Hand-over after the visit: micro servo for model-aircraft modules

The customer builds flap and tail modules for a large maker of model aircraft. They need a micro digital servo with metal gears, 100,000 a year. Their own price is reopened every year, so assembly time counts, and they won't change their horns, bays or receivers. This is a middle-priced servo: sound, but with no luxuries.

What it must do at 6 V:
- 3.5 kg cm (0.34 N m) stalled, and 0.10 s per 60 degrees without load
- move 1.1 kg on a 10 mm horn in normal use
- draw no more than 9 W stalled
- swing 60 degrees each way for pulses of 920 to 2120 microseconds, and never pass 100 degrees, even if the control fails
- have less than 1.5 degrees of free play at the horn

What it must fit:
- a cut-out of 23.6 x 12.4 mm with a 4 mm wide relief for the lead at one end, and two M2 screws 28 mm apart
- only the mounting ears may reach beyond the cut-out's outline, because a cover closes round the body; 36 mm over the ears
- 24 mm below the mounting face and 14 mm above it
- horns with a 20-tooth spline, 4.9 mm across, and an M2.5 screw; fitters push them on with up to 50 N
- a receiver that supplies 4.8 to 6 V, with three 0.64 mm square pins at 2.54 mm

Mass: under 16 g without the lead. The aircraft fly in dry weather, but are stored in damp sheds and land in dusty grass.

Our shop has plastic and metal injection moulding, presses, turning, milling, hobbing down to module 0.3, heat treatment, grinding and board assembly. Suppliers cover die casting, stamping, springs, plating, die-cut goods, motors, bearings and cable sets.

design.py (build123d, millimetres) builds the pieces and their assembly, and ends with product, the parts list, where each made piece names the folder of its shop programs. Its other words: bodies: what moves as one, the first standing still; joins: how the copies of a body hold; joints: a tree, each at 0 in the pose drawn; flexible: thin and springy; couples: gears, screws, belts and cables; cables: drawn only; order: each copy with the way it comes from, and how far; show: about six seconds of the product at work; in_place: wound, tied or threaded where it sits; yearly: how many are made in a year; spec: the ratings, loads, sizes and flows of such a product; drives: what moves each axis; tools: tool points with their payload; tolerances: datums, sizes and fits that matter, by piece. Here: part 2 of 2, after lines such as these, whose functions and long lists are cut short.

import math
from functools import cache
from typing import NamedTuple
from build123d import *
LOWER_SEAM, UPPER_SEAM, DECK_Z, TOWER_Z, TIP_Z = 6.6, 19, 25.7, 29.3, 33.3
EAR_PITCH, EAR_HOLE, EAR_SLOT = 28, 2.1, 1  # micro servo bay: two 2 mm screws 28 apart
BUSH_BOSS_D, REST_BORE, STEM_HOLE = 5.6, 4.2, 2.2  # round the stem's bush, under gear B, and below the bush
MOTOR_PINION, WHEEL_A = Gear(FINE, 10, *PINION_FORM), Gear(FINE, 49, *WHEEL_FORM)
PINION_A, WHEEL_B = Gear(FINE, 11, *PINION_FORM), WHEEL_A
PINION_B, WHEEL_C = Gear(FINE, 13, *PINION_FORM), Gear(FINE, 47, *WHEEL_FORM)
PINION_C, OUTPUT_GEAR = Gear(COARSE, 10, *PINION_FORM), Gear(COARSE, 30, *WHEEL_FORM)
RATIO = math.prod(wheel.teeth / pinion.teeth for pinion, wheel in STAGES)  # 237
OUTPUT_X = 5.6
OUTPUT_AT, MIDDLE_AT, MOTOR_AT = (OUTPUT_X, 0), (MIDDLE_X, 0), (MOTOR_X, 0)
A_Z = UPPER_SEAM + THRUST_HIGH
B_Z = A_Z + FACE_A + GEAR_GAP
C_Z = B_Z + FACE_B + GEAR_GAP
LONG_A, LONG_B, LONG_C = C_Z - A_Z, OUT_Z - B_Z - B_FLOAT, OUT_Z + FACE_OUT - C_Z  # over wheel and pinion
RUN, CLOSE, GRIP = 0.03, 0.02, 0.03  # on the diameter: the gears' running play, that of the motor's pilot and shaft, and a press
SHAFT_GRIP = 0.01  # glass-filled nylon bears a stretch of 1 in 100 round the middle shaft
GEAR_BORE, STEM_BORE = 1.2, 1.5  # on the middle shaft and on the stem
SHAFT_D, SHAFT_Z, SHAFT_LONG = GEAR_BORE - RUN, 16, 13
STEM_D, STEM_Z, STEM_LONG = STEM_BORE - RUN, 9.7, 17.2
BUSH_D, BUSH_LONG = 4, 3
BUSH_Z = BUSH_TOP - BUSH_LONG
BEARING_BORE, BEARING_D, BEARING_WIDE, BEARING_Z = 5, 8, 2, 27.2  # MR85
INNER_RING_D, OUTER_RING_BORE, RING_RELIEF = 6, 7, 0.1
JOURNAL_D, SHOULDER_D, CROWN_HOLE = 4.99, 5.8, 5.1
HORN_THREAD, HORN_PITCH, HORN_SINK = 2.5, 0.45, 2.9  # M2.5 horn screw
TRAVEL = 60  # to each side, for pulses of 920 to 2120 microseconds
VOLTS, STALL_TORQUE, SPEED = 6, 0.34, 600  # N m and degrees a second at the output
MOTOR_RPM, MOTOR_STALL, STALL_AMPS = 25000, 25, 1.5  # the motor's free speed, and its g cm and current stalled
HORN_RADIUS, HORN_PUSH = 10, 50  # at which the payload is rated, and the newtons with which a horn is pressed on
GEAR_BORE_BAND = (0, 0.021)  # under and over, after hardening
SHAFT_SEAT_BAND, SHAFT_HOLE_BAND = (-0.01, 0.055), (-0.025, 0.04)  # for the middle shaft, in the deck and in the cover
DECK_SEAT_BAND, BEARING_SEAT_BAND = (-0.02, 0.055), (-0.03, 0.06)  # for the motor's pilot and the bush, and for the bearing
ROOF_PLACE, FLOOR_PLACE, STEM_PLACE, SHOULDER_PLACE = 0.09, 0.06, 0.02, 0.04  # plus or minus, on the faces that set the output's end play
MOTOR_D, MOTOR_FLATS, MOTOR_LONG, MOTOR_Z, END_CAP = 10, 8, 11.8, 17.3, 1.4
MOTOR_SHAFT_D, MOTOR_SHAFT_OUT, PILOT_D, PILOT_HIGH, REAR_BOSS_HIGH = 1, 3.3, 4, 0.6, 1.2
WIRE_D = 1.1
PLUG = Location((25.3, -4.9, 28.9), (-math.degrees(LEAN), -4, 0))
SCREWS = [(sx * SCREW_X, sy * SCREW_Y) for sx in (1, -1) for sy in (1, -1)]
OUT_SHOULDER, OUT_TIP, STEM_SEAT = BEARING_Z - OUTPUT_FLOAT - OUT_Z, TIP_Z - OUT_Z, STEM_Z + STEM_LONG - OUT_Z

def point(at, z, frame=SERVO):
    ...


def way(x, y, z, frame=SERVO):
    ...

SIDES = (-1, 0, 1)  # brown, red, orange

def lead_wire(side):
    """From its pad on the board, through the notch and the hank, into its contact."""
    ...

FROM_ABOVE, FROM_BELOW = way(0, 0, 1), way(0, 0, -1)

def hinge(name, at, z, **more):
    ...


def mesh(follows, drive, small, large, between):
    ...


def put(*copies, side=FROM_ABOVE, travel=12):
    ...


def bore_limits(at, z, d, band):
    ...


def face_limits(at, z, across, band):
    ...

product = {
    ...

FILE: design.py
    "bodies": {
        "case": ["Middle case-1"],
        "output": ["Output gear-1", "Output stem-1", "Bearing inner ring-1", "Potentiometer rotor-1"],
        "gear C": ["Gear C-1"],
        "gear B": ["Gear B-1"],
        "gear A": ["Gear A-1"],
        "rotor": ["Motor rotor-1", "Motor pinion-1"],
    },
    "joins": [
        ["Middle shaft-1", "Middle case-1", "press"],
        ["Stem bush-1", "Middle case-1", "press"],
        ["Motor pinion-1", "Motor rotor-1", "press"],
        ["Output stem-1", "Output gear-1", "press"],
        ["Potentiometer rotor-1", "Output stem-1", "press"],
        ["Bearing outer ring-1", "Top cover-1", "press"],  # a light fit; with the case shut, the output gear's shoulder traps the bearing
        ["Motor can-1", "Middle case-1", "glue"],
        ["Potentiometer-1", "Middle case-1", "glue"],
        ["Control board-1", "Motor can-1", "solder"],
        ["Control board-1", "Potentiometer-1", "solder"],
        ["Insulating pad-1", "Control board-1", "glue"],
        ["Label-1", "Top cover-1", "glue"],
    ],
    "joints": [
        hinge("output", OUTPUT_AT, BEARING_Z + BEARING_WIDE / 2, range=[-TRAVEL, TRAVEL]),  # as commanded; the hard stops lie beyond it
        hinge("gear C", MIDDLE_AT, C_Z + LONG_C / 2),
        hinge("gear B", OUTPUT_AT, B_Z + LONG_B / 2),  # it runs on the output's stem, and its angle is counted from the case
        hinge("gear A", MIDDLE_AT, A_Z + LONG_A / 2),
        hinge("rotor", MOTOR_AT, MOTOR_Z),
    ],
    "couples": [
        mesh("gear C", "output", PINION_C, OUTPUT_GEAR, ["Gear C-1", "Output gear-1"]),
        mesh("gear B", "gear C", PINION_B, WHEEL_C, ["Gear B-1", "Gear C-1"]),
        mesh("gear A", "gear B", PINION_A, WHEEL_B, ["Gear A-1", "Gear B-1"]),
        mesh("rotor", "gear A", MOTOR_PINION, WHEEL_A, ["Motor pinion-1", "Gear A-1"]),
    ],
    # 25 g cm x 237 x 0.6 = 3.5 kg cm at stall, a third of it in use; 25000 rpm / 237 = 634 degrees a second, less the gears' drag
    "drives": [{"joint": "output", "by": ["Motor can-1", "Motor rotor-1"], "rated": 0.11, "peak": STALL_TORQUE, "speed": min(SPEED, round(6 * MOTOR_RPM / RATIO)), "brake": False}],
    "tools": [{"on": "Output gear-1", "at": point((OUTPUT_X, HORN_RADIUS), TIP_Z), "payload_kg": 1.1}],
    # Supply rail: 4.8 to 6 V from the receiver, on the lead's red and brown wires (28 AWG); 5 mA at rest, 1.5 A stalled.
    # Logic rail: 3.3 V, 5 mA, from the regulator U2, for the controller U1 and the potentiometer.
    # Command: the pulse comes on the orange wire, through R1 to U1; R6 holds the input low while nothing drives it. Taking the supply away stops the drive; there is no brake.
    # Motor: its two tabs are soldered into the board, on the bridge Q1 to Q4 (4 A); Q5 and Q6 drive the high sides' gates.
    # Potentiometer: its three legs are soldered into the board, on 3.3 V, U1's input and ground.
    "cables": [{"d": WIRE_D, "finish": f"{colour} plastic", "through": lead_wire(side)} for side, colour in zip(SIDES, ("#5a2a22", "#e3261b", "#f7941d"))],
    "order": [
        {"put": ["Middle case-1"]},
        put("Stem bush-1"),
        {"group": "motor", "steps": [{"put": ["Motor can-1", "Motor rotor-1"]}, put("Motor pinion-1", travel=4)]},
        put("@motor", side=FROM_BELOW, travel=18),
        put("Middle shaft-1"),  # the case stays upright from here until the cover has trapped the shaft and the gears
        put("Output stem-1"),
        put("Gear A-1"),
        put("Gear B-1"),
        put("Gear C-1"),
        put("Output gear-1"),  # pressed home while the stem's foot stands on an anvil in the open case
        {"group": "cover", "steps": [{"put": ["Top cover-1"]}, put("Bearing inner ring-1", "Bearing outer ring-1", side=FROM_BELOW)]},
        put("@cover", travel=18),
        put("Potentiometer-1", "Potentiometer rotor-1", side=FROM_BELOW),  # from here on the servo stands on its top cover
        {"group": "board", "steps": [{"put": ["Control board-1"]}, put("Insulating pad-1")]},
        put("@board", side=FROM_BELOW),
        put("Bottom cover-1", side=FROM_BELOW),
        put(*[f"Case screw-{k + 1}" for k in range(len(SCREWS))], side=FROM_BELOW, travel=26),
        put("Label-1"),
        put("Plug housing-1", "Plug contact-1", "Plug contact-2", "Plug contact-3", side=way(0, 0, 1, PLUG)),
        {"put": ["Twist tie-1"], "in_place": "wound"},
    ],
    # The moulds' pins and faces are corrected to these limits at the first article
    "tolerances": {
        "Middle case": {"features": [
            bore_limits(MOTOR_AT, MOTOR_Z + PILOT_HIGH, PILOT_D + CLOSE, DECK_SEAT_BAND),
            bore_limits(MIDDLE_AT, (SHAFT_Z + A_Z) / 2, SHAFT_D - SHAFT_GRIP, SHAFT_SEAT_BAND),
            bore_limits(OUTPUT_AT, BUSH_Z + BUSH_LONG / 2, BUSH_D - GRIP, DECK_SEAT_BAND),
            face_limits(OUTPUT_AT, BUSH_Z, (BUSH_D + STEM_HOLE) / 2, FLOOR_PLACE),
        ]},
        "Top cover": {"features": [
            bore_limits(MIDDLE_AT, BEARING_Z, GEAR_BORE, SHAFT_HOLE_BAND),
            bore_limits(OUTPUT_AT, BEARING_Z + BEARING_WIDE / 2, BEARING_D - GRIP, BEARING_SEAT_BAND),
            face_limits(OUTPUT_AT, BEARING_Z + BEARING_WIDE, (BEARING_D + OUTER_RING_BORE) / 2, ROOF_PLACE),
        ]},
        "Gear A": {"features": [bore_limits((0, 0), LONG_A / 2, GEAR_BORE, GEAR_BORE_BAND)]},
        "Gear B": {"features": [bore_limits((0, 0), LONG_B / 2, STEM_BORE, GEAR_BORE_BAND)]},
        "Gear C": {"features": [bore_limits((0, 0), LONG_C / 2, GEAR_BORE, GEAR_BORE_BAND)]},
        "Output gear": {"features": [
            face_limits((0, 0), STEM_SEAT, 0, SHOULDER_PLACE),
            face_limits((0, 0), OUT_SHOULDER, (SHOULDER_D + JOURNAL_D) / 2, SHOULDER_PLACE),
        ]},
        "Output stem": {"features": [face_limits((0, 0), STEM_LONG, 0, STEM_PLACE)]},
    },
    "show": [
        {"move": {"output": TRAVEL}, "seconds": 1.2},
        {"move": {"output": -TRAVEL}, "seconds": 2},
        {"move": {"output": TRAVEL / 2}, "seconds": 1.5},
        {"move": {"output": 0}, "seconds": 1},
    ],
    "spec": {
        "grams": 13, "volts": VOLTS, "watts": VOLTS * STALL_AMPS,
        "mates": [["Output gear-1", f"M{HORN_THREAD}"], ["Top cover-1", f"holes {EAR_PITCH}"]],
        "loads": [{"joint": "output", "newton_metres": STALL_TORQUE}, {"on": "Output gear-1", "newtons": HORN_PUSH, "way": FROM_BELOW, "at": point(OUTPUT_AT, TIP_Z)}],
    },
}
